**Hand-over after the visit to the panel builder: 90 kW drive**

The customer builds control cabinets for pumps and ventilation fans. He needs an air-cooled variable frequency drive, 400 V class, to set the speed of a 90 kW three-phase motor. We plan 2,000 a year.

**Electrical**
- Mains 380 to 500 V, 50/60 Hz. Output 180 A continuously, and 150% for 60 s.
- His 225 A breaker stands upstream. The prospective fault current is 10 kA.
- He fits his own DC choke (0.25 mH, 250 A) beside the drive. Bring out its two connections, and a point for measuring the DC link.
- After switching off, the link must fall below 50 V within ten minutes.

**Cabinet**
- Open type (IP00), in air up to 50 °C. Exhaust air at most 15 K warmer than the intake.
- At most 530 mm wide, 740 high and 350 deep, everything included. At most 65 kg.
- His mounting plate has four tapped M10 holes, 400 mm apart across and 550 up. One fitter with a hoist must hang and secure the drive from the front without opening it.
- Pumps on the same frame shake the cabinet at 10 to 55 Hz.

**Cables**
- Power cables up to 150 mm² come from below, with M10 lugs already crimped on. Earth lugs are M8.
- He wants 100 mm of straight cable between the entry and the terminal bolts.

**Use and service**
- The operator sets the speed, starts and stops at the front. His panel must be exchangeable with the power covers closed.
- Fans are changed in the cabinet without tools. With the fans in place, a 12 mm finger must not reach them.

**The maker** is a mid-sized builder of electrical equipment with its own machining, sheet-metal, coating and assembly departments. Regular suppliers do castings, mouldings, extrusions, pressings, circuit boards and cut soft materials.

# The design

**What the figures mean inside**

At 500 V mains the DC link reaches 500 × 1.414 = 707 V. At overload the motor current is 270 A, with peaks of 382 A. I allow 2,200 W of loss, of which about 2,000 W comes from the power modules. Heat, the capacitors and the access for cables and wall bolts therefore set the layout.

**A duct behind, electronics in front**

A steel deck 162 mm behind the front covers divides the case. Behind it is a duct 135 mm deep, in which three 120 mm fans at the top draw air up over the fins. Slots in the deck let them pull some air over the boards as well.

With an estimated 535 m³/h (0.149 m³/s), the air warms by 2,200 / (0.149 × 1.1 × 1,005) = 13 K.

The sink has a 16 mm base and 109 fins, 1.1 mm thick, 120 high and 220 long, at a pitch of 3.5. Their area is 109 × 2 × 0.12 × 0.22 = 5.8 m². An extruded sink is the obvious alternative. With fins this tall it needs gaps of about 8 mm, so the same width holds some 38 fins and 2.0 m². I choose skived 6063. Sheet guides at the sides and a foam strip behind keep the air from passing round the fins.

**Capacitors in the coolest air**

Eight 4,700 µF, 450 V cans, two in series, give 9,400 µF at 900 V. Above the sink they would stand in air already 13 K warmer, and an electrolytic loses about half its life for each 10 K. They go below it.

Standing wholly in front of the deck, they would need 115 mm for the parts before them, 149 for cans and terminals, and 135 for the duct. That is 399 mm against the 350 allowed. So the cans pass through the deck into the duct.

A 33 kΩ resistor across each can balances the pairs and drains the link, at 3.8 W each on 500 V mains. Together they make 16.5 kΩ, a time constant of 155 s, and 707 V falls to 50 V in 155 × ln(14.1) = 410 s. With 39 kΩ it would take 486 s, and cans 20% over their rating would stretch that to 583 s, which leaves too little of the 600 for resistors a few per cent high.

**Holding cans that the bus also holds**

A laminated bus of 2 mm copper plates with 0.5 mm polyester film between them joins cans and modules. Separate bars would make a larger loop and higher switching voltages.

The bus fixes the depth of every can, so a rigid foot would strain the terminals. Each can instead slides 2.5 mm either way in its cradle until the bus is bolted. Then two steel bars with silicone pads clamp the cans from the side.

**The copper path**

Bars are 25 × 4 mm, so a motor bar carries 270 / 100 = 2.7 A/mm² at overload. The narrowest bar, the 19 × 4 mm neck from the rectifiers, sees about 220 A, or 2.9 A/mm², in steady running. The 600 A transistor modules cover the 382 A peaks.

A 50 Ω resistor behind a 16 A fuse charges the link with 707 / 50 = 14 A at first. A contactor then bypasses it. Nine terminals at 43 mm pitch carry mains, motor, both choke leads and link minus. The link is measured between P and N. There is no jumper between P1 and P, since the capacitors would not bear the ripple without the choke.

**Cables that arrive with their lugs on**

Nine separate glands would mean threading bare cable and crimping inside the case. Six would also each put a steel ring round one phase, which its alternating field heats. So the three poles of a circuit share one opening, 113 mm wide, and the front half of the entry unscrews. Cables are laid in from the front and strapped to a rail behind them. A slit rubber sheet closes the rest.

**Hanging the drive on hidden holes**

The case is about 620 mm high and the holes are 550 apart, so one pair always lies behind it. With upper lugs above the case, the lower bolts would be hidden. I leave the lower pair open in a foot under the case and hide the upper pair.

Two turned collars are bolted to the plate first. The drive's 36 mm eyes pass over their 26 mm heads, and it drops 22 mm on to their necks. Each neck carries half of 55 kg, 270 N, on a ring 15 mm outside and 10.5 inside, or 3.0 N/mm². The collar's own bolt presses far harder on that ring: an M10 of class 8.8 at full torque pulls about 30 kN, or 330 N/mm², close to this steel's yield. Half the torque gives 165, and the fitting instructions must state that limit before release.

The sheets need 0.3 mm of room behind the heads to slip in, and on straight necks the drive's upper end would rattle in it. So each neck widens toward its head in a 45° cone, down which the weight draws the drive back against the plate. With friction of 0.2 that pull is 270 × 0.8 / 1.2 = 180 N at each collar, against some 70 N with which the drive leans forward.

The foot's slots find the lower bolts, which are tightened from the front. The drive then cannot rise, and so cannot ride forward on the cones. A 20 mm hole in each side takes a sling hook.

**Fans that come out by hand**

Each fan sits on foam under a moulded cover with four hooks. A finger frees the front hooks, the fan lifts out on its looped lead, and the plug follows. The grille's slots are 5.8 mm wide.

**The operator's corner**

The control unit stands apart at the left, with its own plastic cover. The keypad has seven keys, a dial and a display. It comes off with two screws and an eight-pin plug, while both steel covers stay on.

**Processes at 2,000 a year**

- *Sheet steel* suits the case, since it shields, earths and needs no large tools. It is laser-cut and bent, with an inside radius equal to the thickness. The upper cover and the inlet guard are punched instead, the cover's 366 vent slots with a cluster tool. Cutting leaves sharp edges, so the sheet-metal department brushes every blank, the copper ones too, on both faces before bending, which breaks the edges by 0.2 mm.
- *Copper* plates and bars are laser-cut, bent where needed, and tinned.
- *Mouldings* repay their tools where shapes are complex. Terminal blocks are glass-filled PBT and the control parts PC-ABS, with 1° draft on most main walls.
- *Films, foams and flat rubber* are cut to shape; most carry adhesive.
- *Bought:* modules, cans, fans, contactor, resistors, fuses, sensors and fasteners.

**Order of assembly**

1. Join back, deck, top, shelf and sides, and rivet the case.
2. Screw in the sink, then the modules, contactor and resistor.
3. Build the capacitor bank with its bus outside, lower it in, bolt the bus to the modules, fix the cradle, and tighten the clamp bars last.
4. Add the terminal bridge, blocks, bars and sensors, then the filter and link boards.
5. Fit the board tray, the entry's front half and the control unit.
6. Drop in the fans, then close the covers and fit the keypad.

**Check against the brief**

- *Size:* met; 474 wide over the side cap (530 allowed), 664.5 high over foot and fan covers (740), 313 deep over the dial (350).
- *Mass:* met by estimate, 55 kg of the 65 allowed; to be weighed.
- *Supply range, 180 A and 150% for 60 s:* to be tested; only the air's warming is calculated so far, and the modules' temperatures at 50 °C and overload must be worked out before release.
- *Exhaust, 15 K at most:* about 13 K by estimate; to be tested at 50 °C.
- *Fault current of 10 kA behind the breaker:* to be tested.
- *Choke and measuring terminals:* met; P1 and P for the choke, P and N for measuring.
- *Link below 50 V in ten minutes:* 6.8 minutes at rated values, 8.2 if the cans are 20% over their rating, and 8.2 × 1.05 = 8.6 if the resistors are 5% high as well; to be tested.
- *Mounting on the given holes, from the front:* met; necks and foot slots lie 400 × 550 mm apart, the upper bolts go in before the drive hangs, and the lower ones stay open under the closed case. The collars' torque limit is still to be written down.
- *Vibration, 10 to 55 Hz:* missed for now, and the main doubt. The sink's first resonance is estimated at 85 Hz, but the capacitor bank's at 36 to 41 Hz, inside the band. Mainly its silicone pads damp it. To resonate at 80 Hz the bank must be held (80 / 36)² = 4.9 times as stiffly, and each can must still take its depth from the bus. How to do both has to be worked out before release, and the whole drive then tested.
- *Cables and lugs:* met; M10 terminals and M8 earth studs, and each shared opening leaves 113 − 2 × 43 = 27 mm per cable, where a 150 mm² single core takes about 22.
- *Straight cable, 100 mm:* met at the nine power terminals, 121 from the rubber seal to the bolts; missed at the two earth studs, whose cables get about 80. A bridge pillar and the end of a terminal block just above each stud keep it from simply moving up. Before release, either the customer agrees to the shorter run or the bridge's lower corners must be laid out anew.
- *Front operation and panel exchange:* met; dial, run and stop keys face the operator, and the keypad's two screws are reached with both steel covers on.
- *Fans without tools, and the finger guard:* met; the slots are 5.8 mm wide above the fans and 8 at the duct's inlet, against a 12 mm finger.

Other weak spots remain. Changing capacitors is a workshop job, because tray, bars and bridge come off first. One lead runs 0.4 mm from the upper cover's lip and needs watching at assembly. It must be tied back from that edge before release, or shaking could wear it through; where the tie can sit has to be tried on a first drive. Some component packages on the boards must still be matched to their pads. The model has none of these open changes yet: it still shows the softly held capacitor bank, the short run for the earth cables, the untied lead and the unmatched packages.

design.py (build123d, millimetres) builds the pieces and their assembly, and ends with product, the parts list, where each made piece names the folder of its shop programs. Its other words: bodies: what moves as one, the first standing still; joins: how the copies of a body hold; joints: a tree, each at 0 in the pose drawn; after: joints that move first; holds_by: the pair that keeps a setting, or hand, or load; stops: copies that meet at the end of a range; order: each copy with the way it comes from, and how far; show: about six seconds of the product at work; stands: false if it is held, hung or bolted down; mounted: what a wall, door or bench holds; bends: pressed aside as the other moves; yearly: how many are made in a year; spec: the ratings, loads, sizes and flows of such a product; drives: what moves each axis; tools: tool points with their payload; harnesses: wires and cables with their ends, holds and runs, cut to length. Part 1 of 5:

FILE: design.py
"""Air-cooled variable frequency drive, 400 V class, 90 kW, for a cabinet's mounting plate."""

import math
from functools import cache

from build123d import *


# The drive is built lying on its back: most pieces have X across the drive, Y up it and Z toward its front.


def grid(xs, ys):
    return [(x, y) for y in ys for x in xs]


def pair(half):
    return (-half, half)


def row(count, pitch, middle=0):
    return [middle + (k - (count - 1) / 2) * pitch for k in range(count)]


def around(centres, offsets):
    return [(x + u, y + v) for x, y in centres for u, v in offsets]


def diagonal(x, y):
    return [(x, y), (-x, -y)]


# ---- Standard parts
CLEAR = {2.2: 2.4, 2.5: 2.8, 2.9: 3.2, 3: 3.4, 4: 4.5, 4.2: 4.5, 5: 5.5, 6: 6.6, 8: 9, 10: 11}
OVERSIZE = {4: 5.5, 6: 7.5}  # holes that take up the errors of several bends and joints
PITCH = {3: 0.5, 4: 0.7, 5: 0.8, 6: 1, 8: 1.25, 12: 1.75}
PAN_HEAD = {2.2: (4.2, 1.8), 2.5: (5, 2.1), 2.9: (5.5, 2.4), 3: (5.6, 2.4), 4: (8, 3.1), 4.2: (8, 3.5), 5: (9.5, 3.7)}  # across, high
CAP_HEAD = {6: (10, 5), 8: (13, 6)}  # across, key
HEXAGON = {4: (7, 3.2), 5: (8, 4.7), 6: (10, 5.2), 8: (13, 6.8), 10: (16, 8.4)}  # across flats, nut's height
BOLT_HEAD = {5: 3.5, 10: 6.4}  # high
WASHER = {6: (6.4, 14, 1.5), 8: (8.4, 18, 2), 10: (10.5, 23, 2.5)}  # DIN 6796 pressed flat: bore, across, thick
LUG_WASHER = (10.5, 30, 2.5)  # ISO 7093 for M10
LOCK_WASHER = (4.3, 8, 0.5)  # DIN 6798 A for M4, pressed flat
SPRING_WASHER = (6.1, 9.9, 1.6)  # DIN 7980 for M6, pressed flat
RETAINER = (3.9, 7, 0.5)  # nylon, grips an M4 thread
RING_LUG, LUG_BARREL, LUG_BARREL_X = (4.3, 8, 0.75), 3.3, (7, 12)  # DIN 46234 4-1: bore, across, thick; barrel across, from and to
CLINCH = {3: (4.2, 6.3, 1.5), 4: (5.4, 7.9, 2), 5: (6.4, 8.7, 2), 6: (8.7, 11, 4)}  # shank, across, high
RIVET_D, RIVET_HOLE = 4, 4.1
FILM_T = 0.5  # polyester insulation
DRAFT, ROOT_R, SEAT_R = 1, 0.5, 0.3  # mouldings: draft, the blend at the roots of ribs and bosses, and the small one at seats and thin features
SHUT_OFF = 3  # draft of openings in which the halves of a mould close on each other

# ---- Case
WIDTH, HEIGHT, DEPTH = 465, 620, 300
SHEET, COVER_T, PLATE_T, BRACKET_T = 1.5, 1.2, 2, 3  # every bend's inside radius is its thickness
EDGE_BREAK = 0.2  # blanks from laser and turret are brushed on both faces before they are bent; their edges are drawn square
CASE_X, CASE_TOP = 230.5, 618  # 0.8 under the lips of the covers
INNER_X, INNER_TOP, INNER_BACK = CASE_X - SHEET, CASE_TOP - SHEET, DEPTH - SHEET
FRONT_LIP, SEAT_TOP, LAP = 20, INNER_TOP, 22  # cover seat and riveted laps
INSERT_X = 209  # half width of what passes between the cover seats
LAP_Z = (28, 595)
DECK_Y = 162
DUCT_LAP_Y = (186, 276)
DUCT_Y = (DECK_Y + SHEET + 0.5, INNER_BACK - 0.5)
DUCT_MIDDLE = sum(DUCT_Y) / 2
TOP_FRONT_Y, TOP_LIP = 3, 14
GUARD_Z, GUARD_SLOT, GUARD_CORNER, GUARD_PITCH = 48, (8, 34), 1, (15, 40)  # wide webs and deep folds keep the punched guard flat
ENTRY_Z = 4
UPRIGHT_RIVET_Z = (75, 230, 385, 535)
BACK_RIVETS = grid([288], UPRIGHT_RIVET_Z)
DECK_RIVETS = grid([DECK_Y + 12], UPRIGHT_RIVET_Z)
TOP_RIVETS = grid([35, 150, 265], [CASE_TOP - 12])
GUARD_RIVETS = grid([205, 257], [GUARD_Z + 12])
ENTRY_RIVETS = grid([35, 135], [ENTRY_Z + 13])
LIFT_HOLE, LIFT_AT = 20, (135, 575)  # takes a sling hook
SIDE_CAP_AT, SIDE_CAP_D, SIDE_CAP_RIM, SIDE_CAP_H, SIDE_CAP_HOLE = (52, 159), 76, 5.5, 11, 60
DECK_SLOTS = grid(row(3, 30, -128), row(5, 8, 552))  # the fans draw on the front room here
DECK_SLOT = (25, 4)

# ---- Cable entries. Power cables are laid in from the front with their lugs on; the three poles of a circuit share one opening
ENTRY_X, RAIL_Y, RAIL_H, RAIL_SLOT, RAIL_SLOT_X, RAIL_SLOT_Z = 188, 74, 30, (3, 9), pair(8), 19  # cables and their screens are strapped to the rail
COMB_NOTCH, COMB_NOTCH_Y, COMB_LIP, COMB_SCREWS = 113, 30, 12, grid(pair(201), (20, 60))
SEAL_X, SEAL_Y, SEAL_T, SEAL_SLIT, SEAL_SLIT_X = 194, 18, 1.5, 3, row(3, 12)
EARTH_ENTRIES, EARTH_ENTRY = grid(pair(172), [100]), 30  # no cable crosses the way of a socket to the wall bolts
CHUTE_X, CHUTE_Y, CHUTE_W, CHUTE_FOOT, CHUTE_MOUTH = -211, (5, 88), 74, 16, (152, 188)  # shuts the side opening off from the power terminals
CHUTE_RIVETS = grid((30, 70), row(2, CHUTE_W + CHUTE_FOOT, SIDE_CAP_AT[1]))
WIRE_SHELF_Y, WIRE_SHELF_X, WIRE_SHELF_Z, WIRE_SHELF_LIP = 28.5, (-INSERT_X, -57), (148, 241), 12  # carries the control wires over the filter to the chute
WIRE_TIES, WIRE_TIE = around(grid(row(3, 36, -129), (180, 215)), grid(pair(5), [0])), (3, 6)

# ---- Wall brackets for four M10 bolts: the drive hangs on two collars that are bolted on beforehand, and its foot is bolted in the open
WALL_X, WALL_LOW_Z, WALL_HIGH_Z = 200, -14, 536
WALL_FOOT_Z, WALL_FOOT_R, WALL_SLOT = -38, 8, 12
HANGER_BORE, HANGER_NECK, HANGER_HEAD = 10.5, (16, SHEET + BRACKET_T + 0.3), (26, 5)  # across and long
HANGER_RAMP, HANGER_CHAMFER = (2, 1.2), 1.5  # under the head, a ramp draws the bracket to the wall; the chamfer finds the eye
HANGER_WAIST = 0.5  # the neck is slimmer at the wall; on the 45 degree cone before it, the drive's weight takes up the play
HANGER_EYE, HANGER_SLOT, HANGER_DROP = 36, 16.5, 22
HANGERS = grid(pair(WALL_X), [WALL_HIGH_Z])
LOWER_BRACKET_Z, UPPER_BRACKET_Z, BRACKET_X, BRACKET_LEG, BRACKET_LIP_X = (WALL_FOOT_Z, GUARD_Z), (486, 565.5), 225, 20, 176
LOWER_STUDS, UPPER_STUDS = grid(row(4, 110), [17]), grid(row(4, 110), [532])

# ---- Steel covers
SEAM_Z, SEAM_GAP, COVER_LIP = 238, 0.6, 12
RETURN_LIP, SEAT_BREAK_Z = 9, row(2, 8, SEAM_Z)  # both covers fold in at the seam, through a break in their seats
RELIEF = 1.5  # where two folds meet at the seam
NOTCH_X, NOTCH_Z = -41, 476
SEAT_X, POST_X = 221.5, -31.5
LEFT_SCREW_Z, RIGHT_SCREW_Z, POST_SCREW_Z, LOW_SCREW_Z = (508, 610), (249, 610), (266, 474), (11, 226)
UPPER_SCREWS = grid([-SEAT_X], LEFT_SCREW_Z) + grid([SEAT_X], RIGHT_SCREW_Z) + grid([POST_X], POST_SCREW_Z)
LOWER_SCREWS = grid(pair(SEAT_X), LOW_SCREW_Z)
LEFT_NUTS, RIGHT_NUTS = grid([-SEAT_X], LOW_SCREW_Z + LEFT_SCREW_Z), grid([SEAT_X], LOW_SCREW_Z + RIGHT_SCREW_Z)
VENT, VENT_PITCH, VENT_TOP = (25, 3), 5.7, 593.5
VENT_X, VENT_Z = row(14, 30), [VENT_TOP - k * VENT_PITCH for k in range(53)]
VENT_FIELDS = [(VENT_X, VENT_Z[:9]), (VENT_X[7:10], VENT_Z[13:]), (VENT_X[11:], VENT_Z[13:])]
VENTS = [at for field in VENT_FIELDS for at in grid(*field)]
LABEL, LABEL_AT, LABEL_T = (62, 86), (-138, 191), 0.2

# ---- Fans: 120 square, holes at 105
FAN_X, FAN_Y, FAN_TOP = row(3, 148), 229, 608
FAN_S, FAN_T, FAN_P, FAN_HOLE, FAN_FLANGE, FAN_BORE, FAN_HUB, FAN_STRUT = 120, 38, 105, 4.3, 5, 115.6, 54, 4.5
FANS, FAN_HOLES = grid(FAN_X, [FAN_Y]), grid(pair(FAN_P / 2), pair(FAN_P / 2))
FAN_OPENING, LEAD_NOTCH = (121.5, 124.6), (8, 30)  # a fan's lead passes the notch as the fan is lifted
INTAKE_D, FAN_GASKET, FAN_GASKET_T, FAN_SEAT = 116, (124, 124), 4, 2.5  # foam, squeezed to FAN_SEAT, presses a fan against its cover's pins
SHELF_Z, SHELF_LIP = FAN_TOP - FAN_T - FAN_SEAT - SHEET, 15
SHELF_RIVETS = grid([205, 257], [SHELF_Z - 10.5])
FAN_COVER, FAN_COVER_FOOT, FAN_COVER_H, FAN_COVER_WALL, FAN_COVER_DRAFT = (127, 132), (131, 134), 8.5, 2.5, 2
GRILLE_Z, GRILLE_T = 6, 2  # the wall stands on as a rim round the back and the sides of the grille
HOOK_X, HOOK_NOTCH = 45, (15, 6)  # a finger frees the front hooks through these notches
HOOK_W, HOOK_T, HOOK_GAP, HOOK_LEAN, HOOK_CATCH, HOOK_LAND, HOOK_NOSE, HOOK_PLAY = 10, 1.4, 3, 0.2, 0.8, 0.5, 3, 0.2  # U-shaped hooks
HOOK_Y, HOOK_Z, HOOK_FLOOR, HOOK_WINDOW = FAN_OPENING[1] / 2 - HOOK_PLAY, -SHEET - 0.4, -7.5, (13, 7.4)
FAN_PIN_D, FAN_PIN_RIB, FAN_PIN_TIP, FAN_PIN_L = 8, 1.5, FAN_HOLE - 0.7, 4
GRILLE_R, GRILLE_SLOT, GRILLE_RIB, SPOKES = row(5, -8, 42), 5.8, 3, 8
SPOKE_RIB_H, SPOKE_RIB_R, HUB_RING, HUB_RING_GAP = 5, 59, (33, 36), 0.5  # under a hand, the ribbed grille bears on the fan's fixed hub
LANE_X = pair(FAN_X[2] / 2)  # leads and plugs lie between the fans
TOP_STUDS, BACK_STUDS = grid(FAN_X, [150]), grid(LANE_X, [606])  # tie the top to the deck and to the back, against the push of the foam
FAN_GROMMETS, FAN_GROMMET_HOLE, SHELF_MOUNTS = grid(LANE_X, [592]), 14, grid(LANE_X, [190])
FAN_LEAD_SIDE, FAN_PLUG_AT = (1, -1, -1), (67.5, 238, 576)  # a plug's place beside the middle of its fan
FAN_BARREL, FAN_LEAD_Y, FAN_LEAD_Z = FAN_S - 0.4, 28, 598  # the lead leaves the round barrel, between the flanges

# ---- Heat sink and modules
SINK_Z, SINK_H, SINK_T = 375, 260, 16
SINK_Y = DECK_Y - SINK_T
FIN_COUNT, FIN_PITCH, FIN_T, FIN_H, FIN_L = 109, 3.5, 1.1, 120, 220
SINK_OPENING = (382, 224)
LEDGE_SCREWS, FLANK_SCREWS = grid(row(3, 180), row(2, 244, SINK_Z)), grid(pair(200), row(2, 40, SINK_Z))  # the flanks are held next to the folds of the deck
SINK_SCREWS = LEDGE_SCREWS + FLANK_SCREWS
SINK_TAP, SINK_DRILL = 12.5, 14
FIN_X = row(FIN_COUNT, FIN_PITCH)
GUIDE_X, GUIDE_Z, GUIDE_LIP = FIN_X[-1] + 2.5, 340, 12  # guides and baffle close the duct round the fins
GUIDE_RIVETS = grid([205, 257], [GUIDE_Z + 12])
BAFFLE = (2 * GUIDE_X - 2, 22, 25)  # the fins squeeze it by a third
MODULE_H, MODULE_BASE, MODULE_HOLE, MODULE_THREAD = 30.5, 3, 6.4, 10
IGBT = (61.4, 106.4, 48, 93, 28)  # module 62: wide, long, between holes both ways, terminal pitch
DIODE = (34, 94, 0, 80, 23)  # module 34
POLE_PITCH, POLE_Z = 43, 130
POLE_X = dict(zip(("R", "S", "T", "N", "P1", "P", "U", "V", "W"), row(9, POLE_PITCH)))
DIODE_X, MOTOR_X, IGBT_X = [POLE_X[p] for p in "RST"], [POLE_X[p] for p in "UVW"], row(3, 72, 72)
IGBT_AC_Z, _, IGBT_PLUS_Z = row(3, IGBT[4], SINK_Z)  # terminals 1, 2, 3: output, minus, plus
DIODE_AC_Z, DIODE_PLUS_Z, DIODE_MINUS_Z = row(3, DIODE[4], SINK_Z)  # terminals 1, 2, 3: mains, cathode, anode
IGBTS, DIODES, DIODE_MINUS = grid(IGBT_X, [SINK_Z]), grid(DIODE_X, [SINK_Z]), grid(DIODE_X, [DIODE_MINUS_Z])
MODULE_SCREWS = around(IGBTS, grid(pair(IGBT[2] / 2), pair(IGBT[3] / 2))) + around(DIODES, grid([0], pair(DIODE[3] / 2)))
GATE_PINS, GATE_PIN_Z = grid((-12, -7, 7, 12), [49]), 23
THERMISTOR_AT, THERMISTOR_T, FOOT_T = (sum(IGBT_X[1:]) / 2, 395), 1, 3  # in the hottest place, between two modules
CONTACTOR_AT, CONTACTOR, CONTACTOR_FEET = (-POLE_PITCH / 2, 550), (70, 58), grid(pair(44), [0])
CONTACTOR_POLES = around([CONTACTOR_AT], grid(pair(POLE_PITCH / 2), [0]))
CONTACTOR_MOUNT, CONTACTOR_FOOT_Z = (CONTACTOR_AT[0], 130), CONTACTOR_AT[1] - CONTACTOR[1] / 2  # the precharge lead is tied under the contactor
PRECHARGE_AT, PRECHARGE, PRECHARGE_FEET = (106, 550), (120, 60, 30), grid(pair(66), [0])
PRECHARGE_TAP_Z, FUSE, FUSE_CAP, FUSE_LAP, FUSE_TAG, FUSE_PITCH = 519, (10.3, 38), 9, 3, (14, 9, 0.8), 55  # the fuse is bolted to the rectifier link, ahead of any wire
FUSE_TAP, FUSE_POST = grid((POLE_X["N"], POLE_X["N"] - FUSE_PITCH), [PRECHARGE_TAP_Z])
INSULATOR, INSULATOR_HEXAGON, INSULATOR_INSERT, INSERT_PROUD = (18, 32), (19, 10), (8, 9), 1  # across and long; the fuse's joint closes on brass

# ---- Capacitor bank
CAN_D, CAN_H, CAN_POST, CAN_POLES, CAN_STUD = 76.9, 143, 6, 31.7, 16  # can 76.9: M6 terminals, stud M12
CAN_HOLE, CAN_GRIP = 78.5, 75.5  # in the insulating plate and its gasket; all steel stands 8 from the cans
CAN_NUT, CAN_NUT_FLANGE, CAN_NUT_SPIGOT = (19, 20), (38, 3), (25, 1.2)  # across and high; nylon, since a can and its stud are live
CAN_SPACER, CAN_FLOAT, CAN_GUIDE = (12.5, 25, 6), 2.5, 25.5  # the nut seats on a spacer that slides in the liner: the bus alone sets a can's depth
BANK_Z, CAN_PITCH = 142, 84
CAN_X, CAN_Z = row(4, CAN_PITCH), row(2, CAN_PITCH, BANK_Z)
CANS, CAN_SEATS = grid(CAN_X, CAN_Z), grid(CAN_X, row(2, CAN_PITCH + 1.5, BANK_Z))  # both rows bear on the plate's middle web
CAN_PLUS = grid(CAN_X, [CAN_Z[0] - CAN_POLES / 2])
CAN_MIDDLE = grid(CAN_X, [CAN_Z[0] + CAN_POLES / 2, CAN_Z[1] - CAN_POLES / 2])
CAN_MINUS = grid(CAN_X, [CAN_Z[1] + CAN_POLES / 2])
BUS_Y = SINK_Y - MODULE_H
CAN_FOOT_Y = BUS_Y + CAN_POST + CAN_H
CRADLE_LINER = (340, 176, 2)
CRADLE_X, CRADLE_H, CRADLE_Y, CRADLE_HOLE = 175, 164, CAN_FOOT_Y + CAN_FLOAT + CRADLE_LINER[2] + SHEET, 44
# Two padded bars clamp the cans from the side, once every terminal is tight
CLAMP_X, CLAMP_POST, CLAMP_BOLT_Z, CLAMP_TAP, CLAMP_DRILL = 183, (16, 177, 25), 18.5, 10, 13  # heights are from the insulating plate
CLAMP_Z, CLAMP_LIP, CLAMP_LIP_X, CLAMP_PAD, CLAMP_PAD_Z = (0.5, 31.5), 18, 170, (310, 16, 10), 9.5  # the cans squeeze the pad by a fifth
CLAMP_POSTS, CLAMP_POST_HOLES = grid(pair(CLAMP_X), [BANK_Z]), grid([0], pair(64))
CRADLE_SCREWS = around(CLAMP_POSTS, CLAMP_POST_HOLES)
BANK_OPENING, BANK_PLATE, GASKET = (376, 178), (382, 192, 2), (340, 192, 2)
BANK_SCREWS, BRIDGE_PILLARS = grid(pair(200), (70, 165)), grid(pair(200), (116, 214))
BLEEDER, BLEEDER_LIFT, BLEEDER_LUG = (35, 10, 8), 1.5, (12, 6, 0.5)  # a resistor across each can; its lugs: wide, high, thick

# ---- Laminated bus and bars
BUS_T, FILM_LAP, WINDOW_LAP, BUSH_D, BUSH_HOLE, BUS_CLEAR_D = 2, 11, 5.5, 15, 7.2, 38  # 11.5 of creepage from plus to minus, for 800 V
BUS_X, BUS_RIGHT_X, PLUS_LEFT_X, PLUS_TOP, FILM_TOP = 155, 195, -18.5, 414, 420
PLUS_FACE_Y = BUS_Y - 2 * BUS_T - FILM_T
BAR_W, BAR_T, BAR_END, BAR_TOE, BAR_RISE = 25, 4, 12.5, 7.5, 42  # bar end 25: hole 11, 12.5 from the end
BAR_Y, BAR_CORNER = BUS_Y - BAR_RISE, 3
RISER_Z, DOG_LEG_Z, LINK_RISER_X, STRAP_RISER_Z = 328, 312, -66, 245
CROSSING_Z, CROSSING_RISE = 304, BAR_RISE / 2  # phase U crosses between the plus bar and the choke bar
COMB_W, COMB_END_X, COMB_ROOT_X = 19, DIODE_X[0] - 12, POLE_X["N"] + BAR_W / 2
MINUS_COMB_Z = (DIODE_MINUS_Z - BAR_TOE, DIODE_MINUS_Z - BAR_TOE + COMB_W)
BUS_RIGHT, BUS_LEFT = [(BUS_X, 240), (BUS_RIGHT_X, 304)], [(-56, 300), (-BUS_X, 220)]
MINUS_OUTLINE = [(-BUS_X, 188), (BUS_X, 188), *BUS_RIGHT, *grid((BUS_RIGHT_X, COMB_ROOT_X), [SINK_Z + COMB_W / 2]),
                 *grid((COMB_ROOT_X, COMB_END_X), MINUS_COMB_Z[1:]), *grid((COMB_END_X, BUS_LEFT[0][0]), MINUS_COMB_Z[:1]), *BUS_LEFT]
PLUS_OUTLINE = [(-BUS_X, 70), (BUS_X, 70), *BUS_RIGHT, (BUS_RIGHT_X, PLUS_TOP), (PLUS_LEFT_X, PLUS_TOP), (PLUS_LEFT_X, BUS_LEFT[0][1]), *BUS_LEFT]
MIDDLE_Z, MINUS_BOLT = (104, 180), (POLE_X["N"], 350)
BUS_WINDOW_W, MINUS_WINDOW_Z, PLUS_WINDOW_Z = 42, (316, 363), (316, 394)
STRAP_BOLTS, STRAP_FILM_HOLE = grid([POLE_X["P"]], (263, 280)), 12
SNUBBER_Z, SNUBBER, SNUBBER_LUG_T, SNUBBER_REACH = SINK_Z + IGBT[4] / 2, (29, 44, 26), 0.8, 9

# ---- Terminals, sensors and filter
BLOCK, BLOCK_H, BLOCK_WALL, BARRIER_H, BLOCK_EAR_T = (3 * POLE_PITCH - 0.4, 62), 20, 2.5, 24, 3.5
BLOCK_EAR, BLOCK_RIB, BLOCK_ROOT_R, BARRIER, BARRIER_END_X, NUT_PLAY = (14, 19), 2, 0.7, (BLOCK_WALL, 58), 61.8, 0.4
BLOCK_POLE_Y = -3  # the block reaches further above its terminals, for the pole screws
BLOCK_POLES, BLOCK_EARS = grid(row(3, POLE_PITCH), [BLOCK_POLE_Y]), diagonal(POLE_PITCH / 2, -38)
POLE_SCREW_Y, POLE_PILOT_DEPTH, POLE_BOSS = 24, 10, 8.5  # holds a bar on the block, beyond the palm of a 150 mm2 lug
BLOCKS, POLES = grid(row(3, 3 * POLE_PITCH), [POLE_Z - BLOCK_POLE_Y]), grid(POLE_X.values(), [POLE_Z])
BLOCK_SCREWS = around(BLOCKS, BLOCK_EARS)
BRIDGE_Y, BRIDGE_Z, STIFFENER, BRIDGE_LIP_X = BAR_Y + BLOCK_H, (70, 230), 11, 170
EARTH_STUDS = grid(pair(197), [90])  # stud M8, above its entry
SENSORS, SENSOR, SENSOR_FEET, SENSOR_FOOT_T = grid(MOTOR_X, [200]), (40, 18, 36), diagonal(16.5, -14.5), 3
SENSOR_SCREWS = around(SENSORS, SENSOR_FEET)
FILTER_AT, FILTER_BOARD, FILTER_LIFT, FILTER_EARTH = (POLE_X["S"], 200), (120, 56), 10, (-200, 170)
LEG_T, LEG_W, LEG_Y, LEG_REACH, LEG_TOE = 0.8, 10, 24.5, 9.5, 5.5  # two soldered legs on each phase carry the filter board
LEG_PIN, LEG_PIN_X, LEG_PIN_HOLE = (1.6, 3), pair(2.5), 2  # wide, long
FILTER_LEGS, FILTER_TAP_Z = grid(row(3, POLE_PITCH), pair(LEG_Y)), row(2, 2 * (LEG_Y + LEG_REACH), FILTER_AT[1])
FILTER_TAPS = grid(DIODE_X, FILTER_TAP_Z)
FILTER_LEAD, FILTER_LEAD_HOLE = (-27, 23), 2.1
LINK_AT, LINK_BOARD, LINK_LEGS = (POLE_X["P1"], FILTER_AT[1]), (104, 56), grid(pair(POLE_PITCH), pair(LEG_Y))  # fuses and charge lamp, on the bars of N and P
LEG_TAPS = FILTER_TAPS + grid((POLE_X["N"], POLE_X["P"]), FILTER_TAP_Z)

# ---- Board tray
PCB_T, BOARD_HOLE = 1.6, {3: 3.2, 4: 4.3}
TRAY_Y, TRAY_Z = 54, (246, 505)
TRAY_PILLARS = [(-200, 314.5), (200, 262), *grid(pair(200), [488])]  # a key reaches the first between the control unit's boards
SHELF_POSTS, SHELF_PILLAR, TONGUE_W = grid((7 - INSERT_X, -1.5 * POLE_PITCH), [235.5]), (7 - INSERT_X, 158), 14  # under the wire shelf: on the tray, on the bridge
GATE_AT, GATE_BOARD, GATE_HOLES, STANDOFF_D, STANDOFF_H = (90, 417), (200, 110), grid(row(3, 93), pair(48)), 4.2, 12
SUPPLY_AT, SUPPLY_BOARD, SUPPLY_HOLES = (75, 304), (170, 108), grid(row(3, 80), pair(49))
BOARD_POSTS, GATE_Y = around([GATE_AT], GATE_HOLES) + around([SUPPLY_AT], SUPPLY_HOLES), TRAY_Y + PLATE_T - STANDOFF_H
GATE_WAY_X = row(3, 68, 104)
TRAY_GROMMETS, TRAY_GROMMET_HOLE = grid(GATE_WAY_X, [486]), 20
LINER_X, LINER_Z = 192, (242, 471)
TIE_MOUNT, TIE_MOUNTS = (19, 19, 4.5), [(2.5 * POLE_PITCH, 237), (199, 295), (176, 300), *grid((4, 60, 148, 80, 128), [490]), (199, 350)]
ROOF_MOUNTS = grid((55, FAN_X[2]), [50]) + grid(LANE_X, [125])
TRAY_TAB, TAB_MOUNTS = (22, 25), grid(GATE_WAY_X, [41])  # tabs of the tray's flange carry the ties of the gate leads
# Sockets, about the middle of their board
DRIVER_X, GATE_SOCKET_Y, RIBBON_SOCKET = row(6, 28, 10), 17, (-90, -2)
BARRIER_Y, TRANSFORMER_X, BARRIER_SLOT = -17, 5, (8, 2)  # a slot under each gate supply's transformer lengthens the creepage between its pins
FAN_SOCKETS, COIL_SOCKET, THERMISTOR_SOCKET = grid((-82, -24, 52), [48]), (-11, 48), (38, 48)
SENSOR_SOCKETS, FEED_SOCKET = grid(row(3, 15, 30), [-49]), (-68, -47)
PLUS_TAB, MINUS_TAB, OUTPUT_SOCKET = (-60, -45), (20, -43), (-66, 34)
POST_WEB_X, POST_Z, POST_WINDOW = -20.5, (SEAT_BREAK_Z[1], 485), (14, 42, 385, 445)
POST_TOE_X = -44.3  # the post backs the gap beside the control cover
POST_RIVETS = grid([POST_X], (290, 365, 455))

# ---- Control unit, about the middle of its cover and from the steel covers' face
CONTROL_X, CONTROL_Z, CONTROL, WALL = -138.5, 354.5, (187, 231), 2.5
SKIRT_Z, CROWN, STRIP_W, STRIP_Z, CHIN, COVER_EDGE_R = -14, 3.7, 73, 4, 8, 1
COVER_INSIDE_R, STRIP_INSIDE_R = WALL / 2, 1.4  # behind the chin and the scoop, and behind the strip's edges
COVER_ROOT_Z = 2  # where walls and bosses start in the skin
SEAM_Y, GROOVE = -34.5, 0.7
KNOCKOUT, KNOCKOUT_AT, KNOCKOUT_Z = (12, 92), (47.5, 54), 2  # outline of the strip over an option card's lamps
RIB_T, RIB_H, RIB_ROOT_R, GUSSET, LOCK_GUSSET = 1.4, 6, 0.6, 16, 25
BOARD_BOSS, PILOT, PILOT_DEPTH, BOSS_CORE = 7.5, {2.2: 1.8, 2.9: 2.4, 4.2: 3.4}, 9, 4  # for thread-forming screws
INSERT, LOCK_BOSS, LOCK_CORE, WELL_BOSS, BEZEL_BOSS = {2.5: (3.5, 4), 4: (5, 6)}, 12, 8, 7, 6  # inserts across and long; their bosses
COVER_RIB_X, COVER_RIB_Y, COVER_RIB_Z, COVER_STOPS = pair(60), (-90, -50), -5, grid(pair(89), (-80, 10, 100))
COVER_RIB_T, COVER_STOP, WELL_WALL = 1.2, (6, RIB_T), 2  # walls behind the skin are thin, so that it does not sink
KEYPAD_Y, WELL, WELL_Z = 60.5, (72.6, 79.1), -14
POCKET, POCKET_Y, POCKET_Z = (21, 16.4), 104.5, -6
SCOOP_Y, SCOOP_Z = 9, -3
PORT_W, PORT_Y, PORT_WALL, PORT_Z = 71, (-15.5, 8), 2, -10
FLAP_T, FLAP_R, FLAP_PLAY, FLAP_PIN, FLAP_PIN_L = WALL, 3.5, 0.3, 3, 2.3
PIN_SEAT, PIN_SLOT, NAIL_NOTCH, FLAP_RESTS = (5.6, FLAP_PIN + 3.2), (3, FLAP_PIN + 0.4), (10, 2), grid(pair(30), [PORT_Y[1] - 2])
HINGE_Y, HINGE_Z = PORT_Y[0] + FLAP_R + FLAP_PLAY, STRIP_Z - FLAP_R
FLAP_PAD, FLAP_PADS, FLAP_PAD_SQUEEZE = (4, 2), grid(pair(33.3), [HINGE_Y]), 0.4  # rubber brakes under the knuckles
FLAP_PAD_Z = HINGE_Z - FLAP_R + FLAP_PAD_SQUEEZE - FLAP_PAD[1]
FLAP_SWING = round(2 * math.degrees(math.atan((FLAP_R + FLAP_PLAY) / FLAP_R)), 1)
BEZEL_SCREWS, PORTS = grid(pair(46), [-4]), [((-14, -4), (18, 10)), ((14, -4), (13, 10))]  # USB A and mini B
LOCK_AT, LOCK_WELL, LOCK_Z, LOCK_SEAT_Z = (74.5, -20.5), 8.6, -10, -5.5
HOUSING, HOUSING_BODY, HOUSING_RIM_Z = (181, 225), (177, 221), -10  # the rim, and the body that stands clear of the left side
HOUSING_SCREWS, BARB_Y, BARB_W, BARB_Z = grid((-60, 72), (-70, 80)), pair(60), 10, -11.8
BARB_OUT, BARB_LAND, BARB_WINDOW_Z = 1.25, 0.5, (BARB_Z - 0.3, BARB_Z + 3)
WIRE_NOTCH, RIBBON_NOTCH, NOTCH_FLOOR = (-72, 52), (33, 88), -40
CPU_AT, CPU_BOARD, CPU_Z = (-10, 34), (148, 138), -28.6
CPU_HOLES = grid(pair(68), pair(63)) + grid((-20, 40), [-22])
CPU_RIBBONS = ((64, GATE_AT[1] + RIBBON_SOCKET[1] - CONTROL_Z - CPU_AT[1]), (0, -58))  # to the gate board and to the terminals
IO_RIBBON_AT, RJ45_AT, RJ45_PEGS, RJ45_PEG_D = (0, 16.5), (-48, -56), grid(pair(5.7), [-2]), 3.25
IO_AT, IO_BOARD, IO_Z, IO_HOLES = (-10, -72.5), (148, 55), -35.6, grid(pair(68), pair(21.5))

# ---- Keypad, about the middle of its back
KEYPAD, KEYPAD_T, KEYPAD_SPLIT, KEYPAD_WALL, KEYPAD_FACE_T = (72, 78.5), 19, 8.5, 2, 2
KEYPAD_CEILING, KEYPAD_EDGE_R, KEYPAD_BEVEL = KEYPAD_T - KEYPAD_FACE_T, 0.6, (3, 1.5)  # the bevel runs along the foot of the face
PULL_TAB, PULL_RIB, (PULL_TAB_Y, PULL_RIB_Y) = (19, 16), (16, RIB_T, 5), row(2, 2, POCKET_Y - KEYPAD_Y)
KEYPAD_MOUNTS, MOUNT_WELL = diagonal(32, 35.3), 5.7
COLUMN_D, COLUMN_CORE, MOUNT_SEAT_Z, SHELL_SEAT_Z = 7.4, 4.9, 16.5, 5
KEYPAD_BOSSES, KEYPAD_BOSS = grid(pair(17), [9]) + grid(pair(13), [-32]), 4.6
DISPLAY_AT, DISPLAY, DISPLAY_T = (-2.5, 24), (56, 14), 7
LAMPS, LAMP_D = grid(row(3, 16.8, -8.4), [13.2]) + [(29.5, 28)], 2.5
KEY, KEY_SKIRT, KEY_PROUD, KEY_TRAVEL, KEY_PLAY = (14, 9), (16, 10.4), 1.5, 1, 0.25
KEY_X, KEY_Y = row(4, 16.8), row(3, 11.2, -13.5)
MENU_KEYS, RUN_KEYS, STOP_KEYS = grid(KEY_X[:3], [KEY_Y[2]]) + [(KEY_X[0], -22)], grid([KEY_X[3]], KEY_Y[:0:-1]), [(KEY_X[3], KEY_Y[0])]
KEYS = MENU_KEYS + RUN_KEYS + STOP_KEYS
KEY_WALL, KEY_FACE_T, KEY_STEM, MAT_T, DOME_H = 1.2, 1.4, 2.6, 1, 4
PILL_GAP, KEY_PRELOAD = 0.8, 0.2  # a contact closes 0.4 before its key's stop
DIAL_AT, DIAL_D, DIAL_H, DIAL_Z, DIAL_RING, DIAL_FLUTES = (0, -21.5), 23, 7, 20, (24.4, 26.8), 16
DIAL_WALL, DIAL_DRAFT, FLUTE_R, FLUTE_Z, FLUTE_LEAN = 2, 3, 1.6, 1, 9  # the flutes run out toward the rim
CRUSH_RIB, CRUSH, CRUSH_RIB_X = 1, 0.2, pair(1.3)  # two ribs in the dial crush on the shaft's flat
ENCODER_H, ENCODER_BUSH, ENCODER_SHAFT, ENCODER_FLAT, SHAFT_D = 6.5, 3, 10, 4.5, 6
ENCODER_PINS, ENCODER_LUGS = grid(row(3, 2.5), [-7.5]) + grid(pair(2.5), [7]), grid(pair(5.6), [0])
PLUG_AT, PLUG, PLUG_PINS = (0, 20), (10.2, 5), grid(row(4, 2.54), row(2, 2.54))  # 2 x 4 at 2.54
PLUG_PADS = [(x, y) for x in row(4, 2.54) for y in pair(2.5)]

# ---- Nets of the connections between boards, from pin 1 on
PHASES, SWITCHES = "UVW", ("UL", "UH", "VL", "VH", "WL", "WH")
SUPPLY_NETS, FUSED_24V = ("+24V", "GND", "VDC"), "+24V_FUSED"
FAN_NETS, COIL_NETS = {k: (f"FAN{k}+", "FAN-") for k in (1, 2, 3)}, ("COIL+", "COIL-")  # each plus has a fuse of its own
GATE_RIBBON = ("+24V", "+24V", "GND", "GND", *(f"PWM_{s}" for s in SWITCHES), "GND", "STO2", "GND", "FAULT", "READY", "FAN_ON", "COIL_ON",
               "GND", *(f"I_{p}" for p in PHASES), "GND", "VDC", "NTC", "FAN_I", "GND")
IO_RIBBON = ("+24V", "GND", *(f"DI{k}" for k in range(1, 9)), "GND", "STO1", "GND", "STO2", "GND", "DO1", "DO2", "AI1", "AI2", "AO",
             "GND", "RXD", "TXD", "TX_ON", "RELAY_COIL", "GND")  # a safe-torque-off core that breaks, or touches a neighbour, stops the pulses
KEYPAD_NETS = ("+5V", "GND", "KEY_CLK", "KEY_IN", "KEY_LOAD", "KEY_OUT", "DIAL_A", "DIAL_B")


# ======== Features

ON_BASE = (Align.CENTER, Align.CENTER, Align.MIN)


def panel(x0, x1, y0, y1, r=0, mode=Mode.ADD):
    """In a sketch: a rectangle between limits."""
    patches([((x0 + x1) / 2, (y0 + y1) / 2)], (abs(x1 - x0), abs(y1 - y0)), r, mode)


def patches(points, size, r=0, mode=Mode.SUBTRACT):
    """In a sketch: like rectangles, as a rule windows."""
    with Locations(*points):
        if r:
            RectangleRounded(*size, r, mode=mode)
        else:
            Rectangle(*size, mode=mode)


def holes(points, d):
    """In a sketch: like holes."""
    with Locations(*points):
        Circle(d / 2, mode=Mode.SUBTRACT)


def upright_slots(xs, low, high, wide):
    """In a sketch: like slots, between the centres of their ends."""
    with Locations(*grid(xs, [(low + high) / 2])):
        SlotCenterToCenter(high - low, wide, rotation=90, mode=Mode.SUBTRACT)


def ring_slots(radii, slot, spokes, corner=0):
    """The openings of a finger guard: rings, crossed by spokes."""
    with BuildSketch(mode=Mode.PRIVATE) as openings:
        for r in radii:
            Circle(r)
            Circle(r - slot, mode=Mode.SUBTRACT)
        with PolarLocations(0, spokes // 2, angular_range=180):
            Rectangle(FAN_S, GRILLE_RIB, mode=Mode.SUBTRACT)
        if corner:
            fillet(openings.vertices(), corner)
    return openings.sketch


def pierce(plane, points, d):
    """In a part: holes through all that lies across the plane."""
    with BuildSketch(plane) as circles:
        with Locations(*points):
            Circle(d / 2)
    extrude(circles.sketch, amount=WIDTH, both=True, mode=Mode.SUBTRACT)


def standing(z0, z1, points):
    return [Location((x, y, z0), (0 if z1 > z0 else 180, 0, 0)) for x, y in points]


def raised(outline, z0, z1, points, draft, mode):
    """In a part: copies of an outline, extruded from z0 and narrowing by the draft toward z1."""
    solid = extrude(outline, amount=abs(z1 - z0), taper=draft, mode=Mode.PRIVATE)
    with Locations(*standing(z0, z1, points)):
        add(solid, mode=mode)


def pad(size, z0, z1, points=((0, 0),), r=0, draft=0, mode=Mode.ADD):
    with BuildSketch() as outline:
        patches([(0, 0)], size[:2], r, Mode.ADD)
    raised(outline.sketch, z0, z1, points, draft, mode)


def pocket(size, z0, z1, points=((0, 0),), r=0, draft=0):
    pad(size, z0, z1, points, r, draft, Mode.SUBTRACT)


def blend(moulding, r, *heights):
    """In a moulding: rounds its sharp inside corners; with heights, only the roots that lie there."""
    sides, corners = {}, []
    for face in moulding.faces():
        for edge in face.edges():
            sides.setdefault(edge, []).append(face)
    for edge, faces in sides.items():
        if len(faces) == 2 and (not heights or any(abs((edge @ 0).Z - z) + abs((edge @ 0.5).Z - z) < 0.01 for z in heights)):
            a, b = (face.normal_at(edge @ 0.5) for face in faces)
            if a.get_angle(b) > 50 and a.cross(b).dot(edge % 0.5) < 0:
                corners.append(edge)
    fillet(corners, r)


def round_roof(moulding, r):
    """In a moulding: rounds the edges between its upright walls and its roof."""
    roof = moulding.faces().filter_by(lambda face: face.normal_at().Z > 0.1).edges()
    fillet([edge for edge in moulding.faces().filter_by(lambda face: abs(face.normal_at().Z) < 0.1).edges() if edge in roof], r)


def boss(d, z0, z1, points=((0, 0),), draft=0, mode=Mode.ADD):
    high = abs(z1 - z0)
    with Locations(*standing(z0, z1, points)):
        if draft:
            Cone(d / 2, d / 2 - high * math.tan(math.radians(draft)), high, align=ON_BASE, mode=mode)
        else:
            Cylinder(d / 2, high, align=ON_BASE, mode=mode)


def bore(d, z0, z1, points=((0, 0),), draft=0):
    boss(d, z0, z1, points, draft, Mode.SUBTRACT)


def hexagon(flats, z0, z1, points=((0, 0),), draft=0, mode=Mode.ADD):
    with BuildSketch() as outline:
        RegularPolygon(flats / 2, 6, major_radius=False)
    raised(outline.sketch, z0, z1, points, draft, mode)


def grown(size, by):
    return (size[0] + 2 * by, size[1] + 2 * by)


def crossed(size):
    return (size, size[::-1])


def across(along, start, end):
    """The plane of a section drawn along X or Y, from which it is extruded over start to end."""
    return Plane.XZ.offset(-end) if along == "X" else Plane.YZ.offset(start)


def prism(along, corners, start, end, mode=Mode.ADD):
    """In a part: a polygon drawn along X or Y and up Z, extruded over start to end."""
    plane = across(along, start, end)
    with BuildSketch(plane) as outline:
        Polygon(*corners, align=None)
    extrude(outline.sketch, amount=end - start, dir=plane.z_dir, mode=mode)


def borders(line, width):
    """The right and left edges of a band along a line of points."""
    points = [Vector(*p) for p in line]
    normals = [Vector(a.Y - b.Y, b.X - a.X).normalized() for a, b in zip(points, points[1:])]
    mitres = [normals[0], *((m + n) / (1 + m.dot(n)) for m, n in zip(normals, normals[1:])), normals[-1]]
    return [[p + m * half for p, m in zip(points, mitres)] for half in pair(width / 2)]


def bent(along, line, t, start, end):
    """In a part: sheet t thick along a middle line with square bends of inside radius t."""
    right, left = borders(line, t)
    plane = across(along, start, end)
    with BuildSketch(plane) as section:
        Polygon(*right, *left[::-1], align=None)
        for k in range(1, len(line) - 1):
            turns_left = (left[k] - left[k - 1]).cross(left[k + 1] - left[k]).Z > 0
            for corner, r in zip((left[k], right[k]), (t, 2 * t) if turns_left else (2 * t, t)):
                fillet(section.vertices().sort_by_distance(corner)[0], r)
    extrude(section.sketch, amount=end - start, dir=plane.z_dir)


def flange(side, at, limits, height, t):
    """In a part: a flange on that side of a plate lying on Z = 0, its outside at `at`; a negative height folds it down."""
    out = 1 if side[0] == "+" else -1
    middle = at - out * t / 2
    bent(side[1], [(at - out * 2.5 * t, t / 2), (middle, t / 2), (middle, height if height > 0 else t + height)], t, *limits)


def laps(limits, height, t, rivets):
    """In a part: the two flanges by which a panel is riveted between the sides."""
    flange("-X", -INNER_X, limits, height, t)
    flange("+X", INNER_X, limits, height, t)
    pierce(Plane.YZ, rivets, RIVET_HOLE)


# ======== Case

def side_blank():
    panel(COVER_T + 2 * SHEET, DEPTH, 0, CASE_TOP)
    holes(BACK_RIVETS + DECK_RIVETS + TOP_RIVETS + SHELF_RIVETS + GUARD_RIVETS + GUIDE_RIVETS + ENTRY_RIVETS, RIVET_HOLE)
    holes([LIFT_AT], LIFT_HOLE)


def make_left_side():
    low, high = row(2, CONTROL[1] + 2.5, CONTROL_Z)
    with BuildPart() as side:
        with BuildSketch():
            side_blank()
            holes([SIDE_CAP_AT], SIDE_CAP_HOLE)
            holes(CHUTE_RIVETS, RIVET_HOLE)
            panel(0, 0.5 - SKIRT_Z, low, high, mode=Mode.SUBTRACT)  # the control cover wraps this corner
        extrude(amount=SHEET)
        flange("-X", COVER_T, (0, SEAT_BREAK_Z[0]), FRONT_LIP, SHEET)
        flange("-X", COVER_T, (high, SEAT_TOP), FRONT_LIP / 2, SHEET)
        flange("-X", COVER_T, (NOTCH_Z + 4, SEAT_TOP), FRONT_LIP, SHEET)
        pierce(Plane.YZ, [(z, x + CASE_X) for x, z in LEFT_NUTS], CLINCH[4][0])
    return side.part


def make_right_side():
    with BuildPart() as side:
        with BuildSketch():
            side_blank()
        extrude(amount=SHEET)
        flange("-X", COVER_T, (0, SEAT_BREAK_Z[0]), -FRONT_LIP, SHEET)
        flange("-X", COVER_T, (SEAT_BREAK_Z[1], SEAT_TOP), -FRONT_LIP, SHEET)
        pierce(Plane.YZ, [(z, x - INNER_X) for x, z in RIGHT_NUTS], CLINCH[4][0])
    return side.part


def keyholes():
    """In a sketch: the eyes that pass over the collars, and the slots that rest on their necks."""
    holes(around(HANGERS, [(0, -HANGER_DROP)]), HANGER_EYE)
    upright_slots(pair(WALL_X), WALL_HIGH_Z - HANGER_DROP, WALL_HIGH_Z - (HANGER_SLOT - HANGER_NECK[0]) / 2, HANGER_SLOT)


def foot_slots():
    """In a sketch: open slots, whose rounded mouths find the lower bolts and so line the eyes up with the collars."""
    upright_slots(pair(WALL_X), WALL_FOOT_Z, WALL_LOW_Z, WALL_SLOT)
    fillet(vertices().group_by(Axis.Y)[0], WALL_FOOT_R)


def make_back_panel():
    with BuildPart() as back:
        with BuildSketch():
            panel(*pair(INNER_X - 2 * SHEET), WALL_FOOT_Z, INNER_TOP)
            keyholes()
            foot_slots()
            holes(LOWER_STUDS + UPPER_STUDS, 6)
            holes(BACK_STUDS, 4)
        extrude(amount=SHEET)
        laps((0, LAP_Z[1]), LAP, SHEET, [(z, DEPTH - y) for y, z in BACK_RIVETS])
    return back.part


def wall_bracket(limits, studs, slots):
    with BuildPart() as bracket:
        with BuildSketch():
            panel(*pair(BRACKET_X), limits[0], limits[1] - 2 * BRACKET_T)
            holes(studs, CLEAR[6])
            slots()
        extrude(amount=BRACKET_T)
        flange("+Y", limits[1], pair(BRACKET_LIP_X), BRACKET_LEG, BRACKET_T)
    return bracket.part


def make_upper_bracket():
    return wall_bracket(UPPER_BRACKET_Z, UPPER_STUDS, keyholes)


def make_lower_bracket():
    return wall_bracket(LOWER_BRACKET_Z, LOWER_STUDS, foot_slots)


@cache
def make_hanger_collar():
    inside, neck, rim = HANGER_BORE / 2, HANGER_NECK[0] / 2, HANGER_HEAD[0] / 2
    seat, shoulder, face = SHEET + BRACKET_T, HANGER_NECK[1], HANGER_NECK[1] + HANGER_HEAD[1]
    with BuildPart() as collar:
        with BuildSketch(Plane.XZ):
            Polygon((inside, 0), (neck - HANGER_WAIST, 0), (neck - HANGER_WAIST, seat - HANGER_WAIST), (neck + shoulder - seat, shoulder),
                    (rim - HANGER_RAMP[0], shoulder), (rim, shoulder + HANGER_RAMP[1]),
                    (rim, face - HANGER_CHAMFER), (rim - HANGER_CHAMFER, face), (inside, face), align=None)
        revolve(axis=Axis.Z)
    return collar.part


DECK_M6 = SINK_SCREWS + BANK_SCREWS + BRIDGE_PILLARS
DECK_M5 = around([CONTACTOR_AT], CONTACTOR_FEET) + around([PRECHARGE_AT], PRECHARGE_FEET)


def make_deck():
    span = pair(INNER_X - 2 * SHEET)
    with BuildPart() as deck:
        with BuildSketch():
            panel(*span, ENTRY_Z, INNER_TOP - 2 * SHEET)
            patches([(0, SINK_Z)], SINK_OPENING)
            patches([(0, BANK_Z)], BANK_OPENING)
            holes(DECK_M6, CLINCH[6][0])
            holes(DECK_M5, CLINCH[5][0])
            holes([FUSE_POST], 4)
            holes(FAN_GROMMETS, FAN_GROMMET_HOLE)
            with Locations(*DECK_SLOTS):
                SlotOverall(*DECK_SLOT, mode=Mode.SUBTRACT)
        extrude(amount=SHEET)
        laps(LAP_Z, -LAP, SHEET, [(z, DECK_Y + SHEET - y) for y, z in DECK_RIVETS])
        flange("+Y", INNER_TOP, span, LAP, SHEET)
        with BuildSketch(Plane.XZ.offset(-INNER_TOP)):
            with Locations(*[(x, DECK_Y + SHEET - y) for x, y in TOP_STUDS]):
                Circle(OVERSIZE[4] / 2)
        extrude(amount=SHEET, mode=Mode.SUBTRACT)
    return deck.part

def make_top_panel():
    span, limits = pair(INNER_X - 2 * SHEET), (TOP_FRONT_Y + 2 * SHEET, INNER_BACK - 2 * SHEET)
    with BuildPart() as top:
        with BuildSketch():
            panel(*span, *limits)
            holes(TOP_STUDS, 4)
            patches(FANS, FAN_OPENING)
            patches([(x + side * FAN_OPENING[0] / 2, FAN_Y + FAN_LEAD_Y) for x, side in zip(FAN_X, FAN_LEAD_SIDE)], LEAD_NOTCH, 3)
        extrude(amount=SHEET)
        laps(limits, -LAP, SHEET, [(y, z - INNER_TOP) for y, z in TOP_RIVETS])
        flange("+Y", INNER_BACK, span, -LAP, SHEET)
        pierce(Plane.XZ, [(x, z - INNER_TOP) for x, z in BACK_STUDS], OVERSIZE[4])
        flange("-Y", TOP_FRONT_Y, pair(INSERT_X), -TOP_LIP, SHEET)
    return top.part


def make_fan_shelf():
    span = pair(INNER_X - 2 * SHEET)
    with BuildPart() as shelf:
        with BuildSketch():
            panel(*span, DUCT_Y[0] + 2 * SHEET, DUCT_Y[1] - 2 * SHEET)
            holes(FANS, INTAKE_D)
        extrude(amount=SHEET)
        flange("-Y", DUCT_Y[0], span, SHELF_LIP, SHEET)
        flange("+Y", DUCT_Y[1], span, SHELF_LIP, SHEET)
        laps(DUCT_LAP_Y, -LAP, SHEET, [(y, z - SHELF_Z) for y, z in SHELF_RIVETS])
    return shelf.part


@cache
def make_fan_gasket():
    with BuildPart() as gasket:
        with BuildSketch():
            RectangleRounded(*FAN_GASKET, 6)
            holes([(0, 0)], INTAKE_D)
        extrude(amount=FAN_GASKET_T)
    return gasket.part


GUARD_X, GUARD_Y = row(29, GUARD_PITCH[0]), row(3, GUARD_PITCH[1], DUCT_MIDDLE)


def make_inlet_guard():
    span = pair(INNER_X - 2 * SHEET)
    with BuildPart() as guard:
        with BuildSketch():
            panel(*span, DUCT_Y[0] + 2 * SHEET, DUCT_Y[1] - 2 * SHEET)
            patches(grid(GUARD_X, GUARD_Y), GUARD_SLOT, GUARD_CORNER)
        extrude(amount=SHEET)
        flange("-Y", DUCT_Y[0], pair(BRACKET_LIP_X), -LAP, SHEET)
        flange("+Y", DUCT_Y[1], span, LAP, SHEET)
        laps(DUCT_LAP_Y, LAP, SHEET, [(y, z - GUARD_Z) for y, z in GUARD_RIVETS])
    return guard.part


def make_entry_plate():
    limits = (TOP_FRONT_Y, DECK_Y - 0.5)
    with BuildPart() as plate:
        with BuildSketch():
            panel(*pair(INNER_X - 2 * PLATE_T), *limits)
            panel(*pair(ENTRY_X), 0, RAIL_Y + 2 * PLATE_T, mode=Mode.SUBTRACT)
            with Locations(*grid(pair(ENTRY_X - PLATE_T / 2), [RAIL_Y + 2 * PLATE_T])):
                SlotOverall(3 * PLATE_T, PLATE_T, rotation=90, mode=Mode.SUBTRACT)
            holes(EARTH_ENTRIES, EARTH_ENTRY)
            holes(COMB_SCREWS, CLEAR[4])
        extrude(amount=PLATE_T)
        flange("-Y", RAIL_Y, pair(ENTRY_X - PLATE_T), RAIL_H, PLATE_T)
        with BuildSketch(Plane.XZ.offset(-RAIL_Y)):
            patches(around(grid(POLE_X.values(), [RAIL_SLOT_Z]), grid(RAIL_SLOT_X, [0])), RAIL_SLOT, 1, Mode.ADD)
        extrude(amount=-PLATE_T, mode=Mode.SUBTRACT)
        laps((limits[0] + 5, limits[1]), LAP, PLATE_T, [(y, z - ENTRY_Z) for y, z in ENTRY_RIVETS])
    return plate.part


COMB_END_Y = RAIL_Y - 0.5


def make_entry_comb():
    with BuildPart() as comb:
        with BuildSketch() as outline:
            panel(*pair(INSERT_X), TOP_FRONT_Y + 2 * SHEET, COMB_END_Y)
            patches([(x, COMB_END_Y) for x, _ in BLOCKS], (COMB_NOTCH, 2 * (COMB_END_Y - COMB_NOTCH_Y)), 5)
            fillet(outline.vertices().group_by(Axis.Y)[-1], 3)
            holes(COMB_SCREWS, CLINCH[4][0])
        extrude(amount=SHEET)
        flange("-Y", TOP_FRONT_Y, pair(INSERT_X), COMB_LIP, SHEET)
    return comb.part


def make_entry_seal():
    with BuildPart() as seal:
        with BuildSketch():  # the tongues between the slits bend aside for a cable
            panel(*pair(SEAL_X), SEAL_Y, COMB_END_Y, 3)
            patches(around(grid(POLE_X.values(), [COMB_END_Y]), grid(SEAL_SLIT_X, [0])), (SEAL_SLIT, 2 * (COMB_END_Y - COMB_NOTCH_Y - SEAL_SLIT)), 1)
        extrude(amount=SEAL_T)
    return seal.part


def make_wire_chute():
    foot, wall, middle = INNER_X + CHUTE_X - SHEET / 2, CHUTE_W / 2 - SHEET / 2, SIDE_CAP_AT[1]
    toe, limits = CHUTE_W / 2 + CHUTE_FOOT, (CHUTE_Y[0], CHUTE_Y[1] - 2 * SHEET)
    with BuildPart() as chute:
        bent("X", [(-toe, foot), (-wall, foot), (-wall, SHEET / 2), (wall, SHEET / 2), (wall, foot), (toe, foot)], SHEET, *limits)
        flange("+Y", CHUTE_Y[1], pair(CHUTE_W / 2 - 2 * SHEET), foot, SHEET)
        with BuildSketch():
            panel(*(z - middle for z in CHUTE_MOUTH), 0, WIRE_SHELF_Y, 4)
        extrude(amount=SHEET, mode=Mode.SUBTRACT)
        pierce(Plane.XY, [(z - middle, y) for y, z in CHUTE_RIVETS], RIVET_HOLE)
    return chute.part


def make_wire_shelf():
    with BuildPart() as shelf:
        with BuildSketch() as outline:
            panel(*WIRE_SHELF_X, WIRE_SHELF_Z[0] + 2 * SHEET, WIRE_SHELF_Z[1])
            fillet(outline.vertices().group_by(Axis.Y)[-1], 3)
            holes([*SHELF_POSTS, SHELF_PILLAR], OVERSIZE[4])
            patches(WIRE_TIES, WIRE_TIE, 1)
        extrude(amount=SHEET)
        flange("-Y", WIRE_SHELF_Z[0], WIRE_SHELF_X, WIRE_SHELF_LIP, SHEET)
    return shelf.part


@cache
def make_air_guide():
    limits = [y - DUCT_MIDDLE for y in DUCT_Y]
    with BuildPart() as guide:
        with BuildSketch():
            panel(GUIDE_X + 2 * SHEET, INNER_X - 2 * SHEET, *limits)
        extrude(amount=SHEET)
        flange("-X", GUIDE_X, limits, GUIDE_LIP, SHEET)
        flange("+X", INNER_X, [y - DUCT_MIDDLE for y in DUCT_LAP_Y], LAP, SHEET)
        with BuildSketch(Plane.YZ.offset(INNER_X)):
            with Locations(*around([(-DUCT_MIDDLE, -GUIDE_Z)], GUIDE_RIVETS)):
                Circle(RIVET_HOLE / 2)
        extrude(amount=-SHEET, mode=Mode.SUBTRACT)
    return guide.part


def make_duct_baffle():
    with BuildPart() as baffle:
        pad(BAFFLE, 0, BAFFLE[2])
    return baffle.part


def make_side_cap():
    rim, neck, skin, rise = SIDE_CAP_D / 2, SIDE_CAP_HOLE / 2, 2.5, SIDE_CAP_H - SIDE_CAP_RIM
    dome = (rim ** 2 + rise ** 2) / (2 * rise)
    eaves = SIDE_CAP_H - dome + math.sqrt((dome - skin) ** 2 - (neck - skin) ** 2)
    with BuildPart() as cap:
        with BuildSketch(Plane.XZ):
            with BuildLine():
                RadiusArc((0, SIDE_CAP_H), (rim, SIDE_CAP_RIM), dome)
                Polyline((rim, SIDE_CAP_RIM), (rim, 0), (rim - skin, 0), (rim - skin - 0.5, SIDE_CAP_RIM - 2), (neck, SIDE_CAP_RIM - 2), (neck, -SHEET),
                         (neck + 2, -SHEET), (neck + 2, -SHEET - 0.5), (neck - 0.5, -SHEET - 3), (neck - skin, -SHEET - 3), (neck - skin, eaves))
                RadiusArc((neck - skin, eaves), (0, SIDE_CAP_H - skin), skin - dome)
                Line((0, SIDE_CAP_H - skin), (0, SIDE_CAP_H))
            make_face()
        revolve(axis=Axis.Z)
    return cap.part
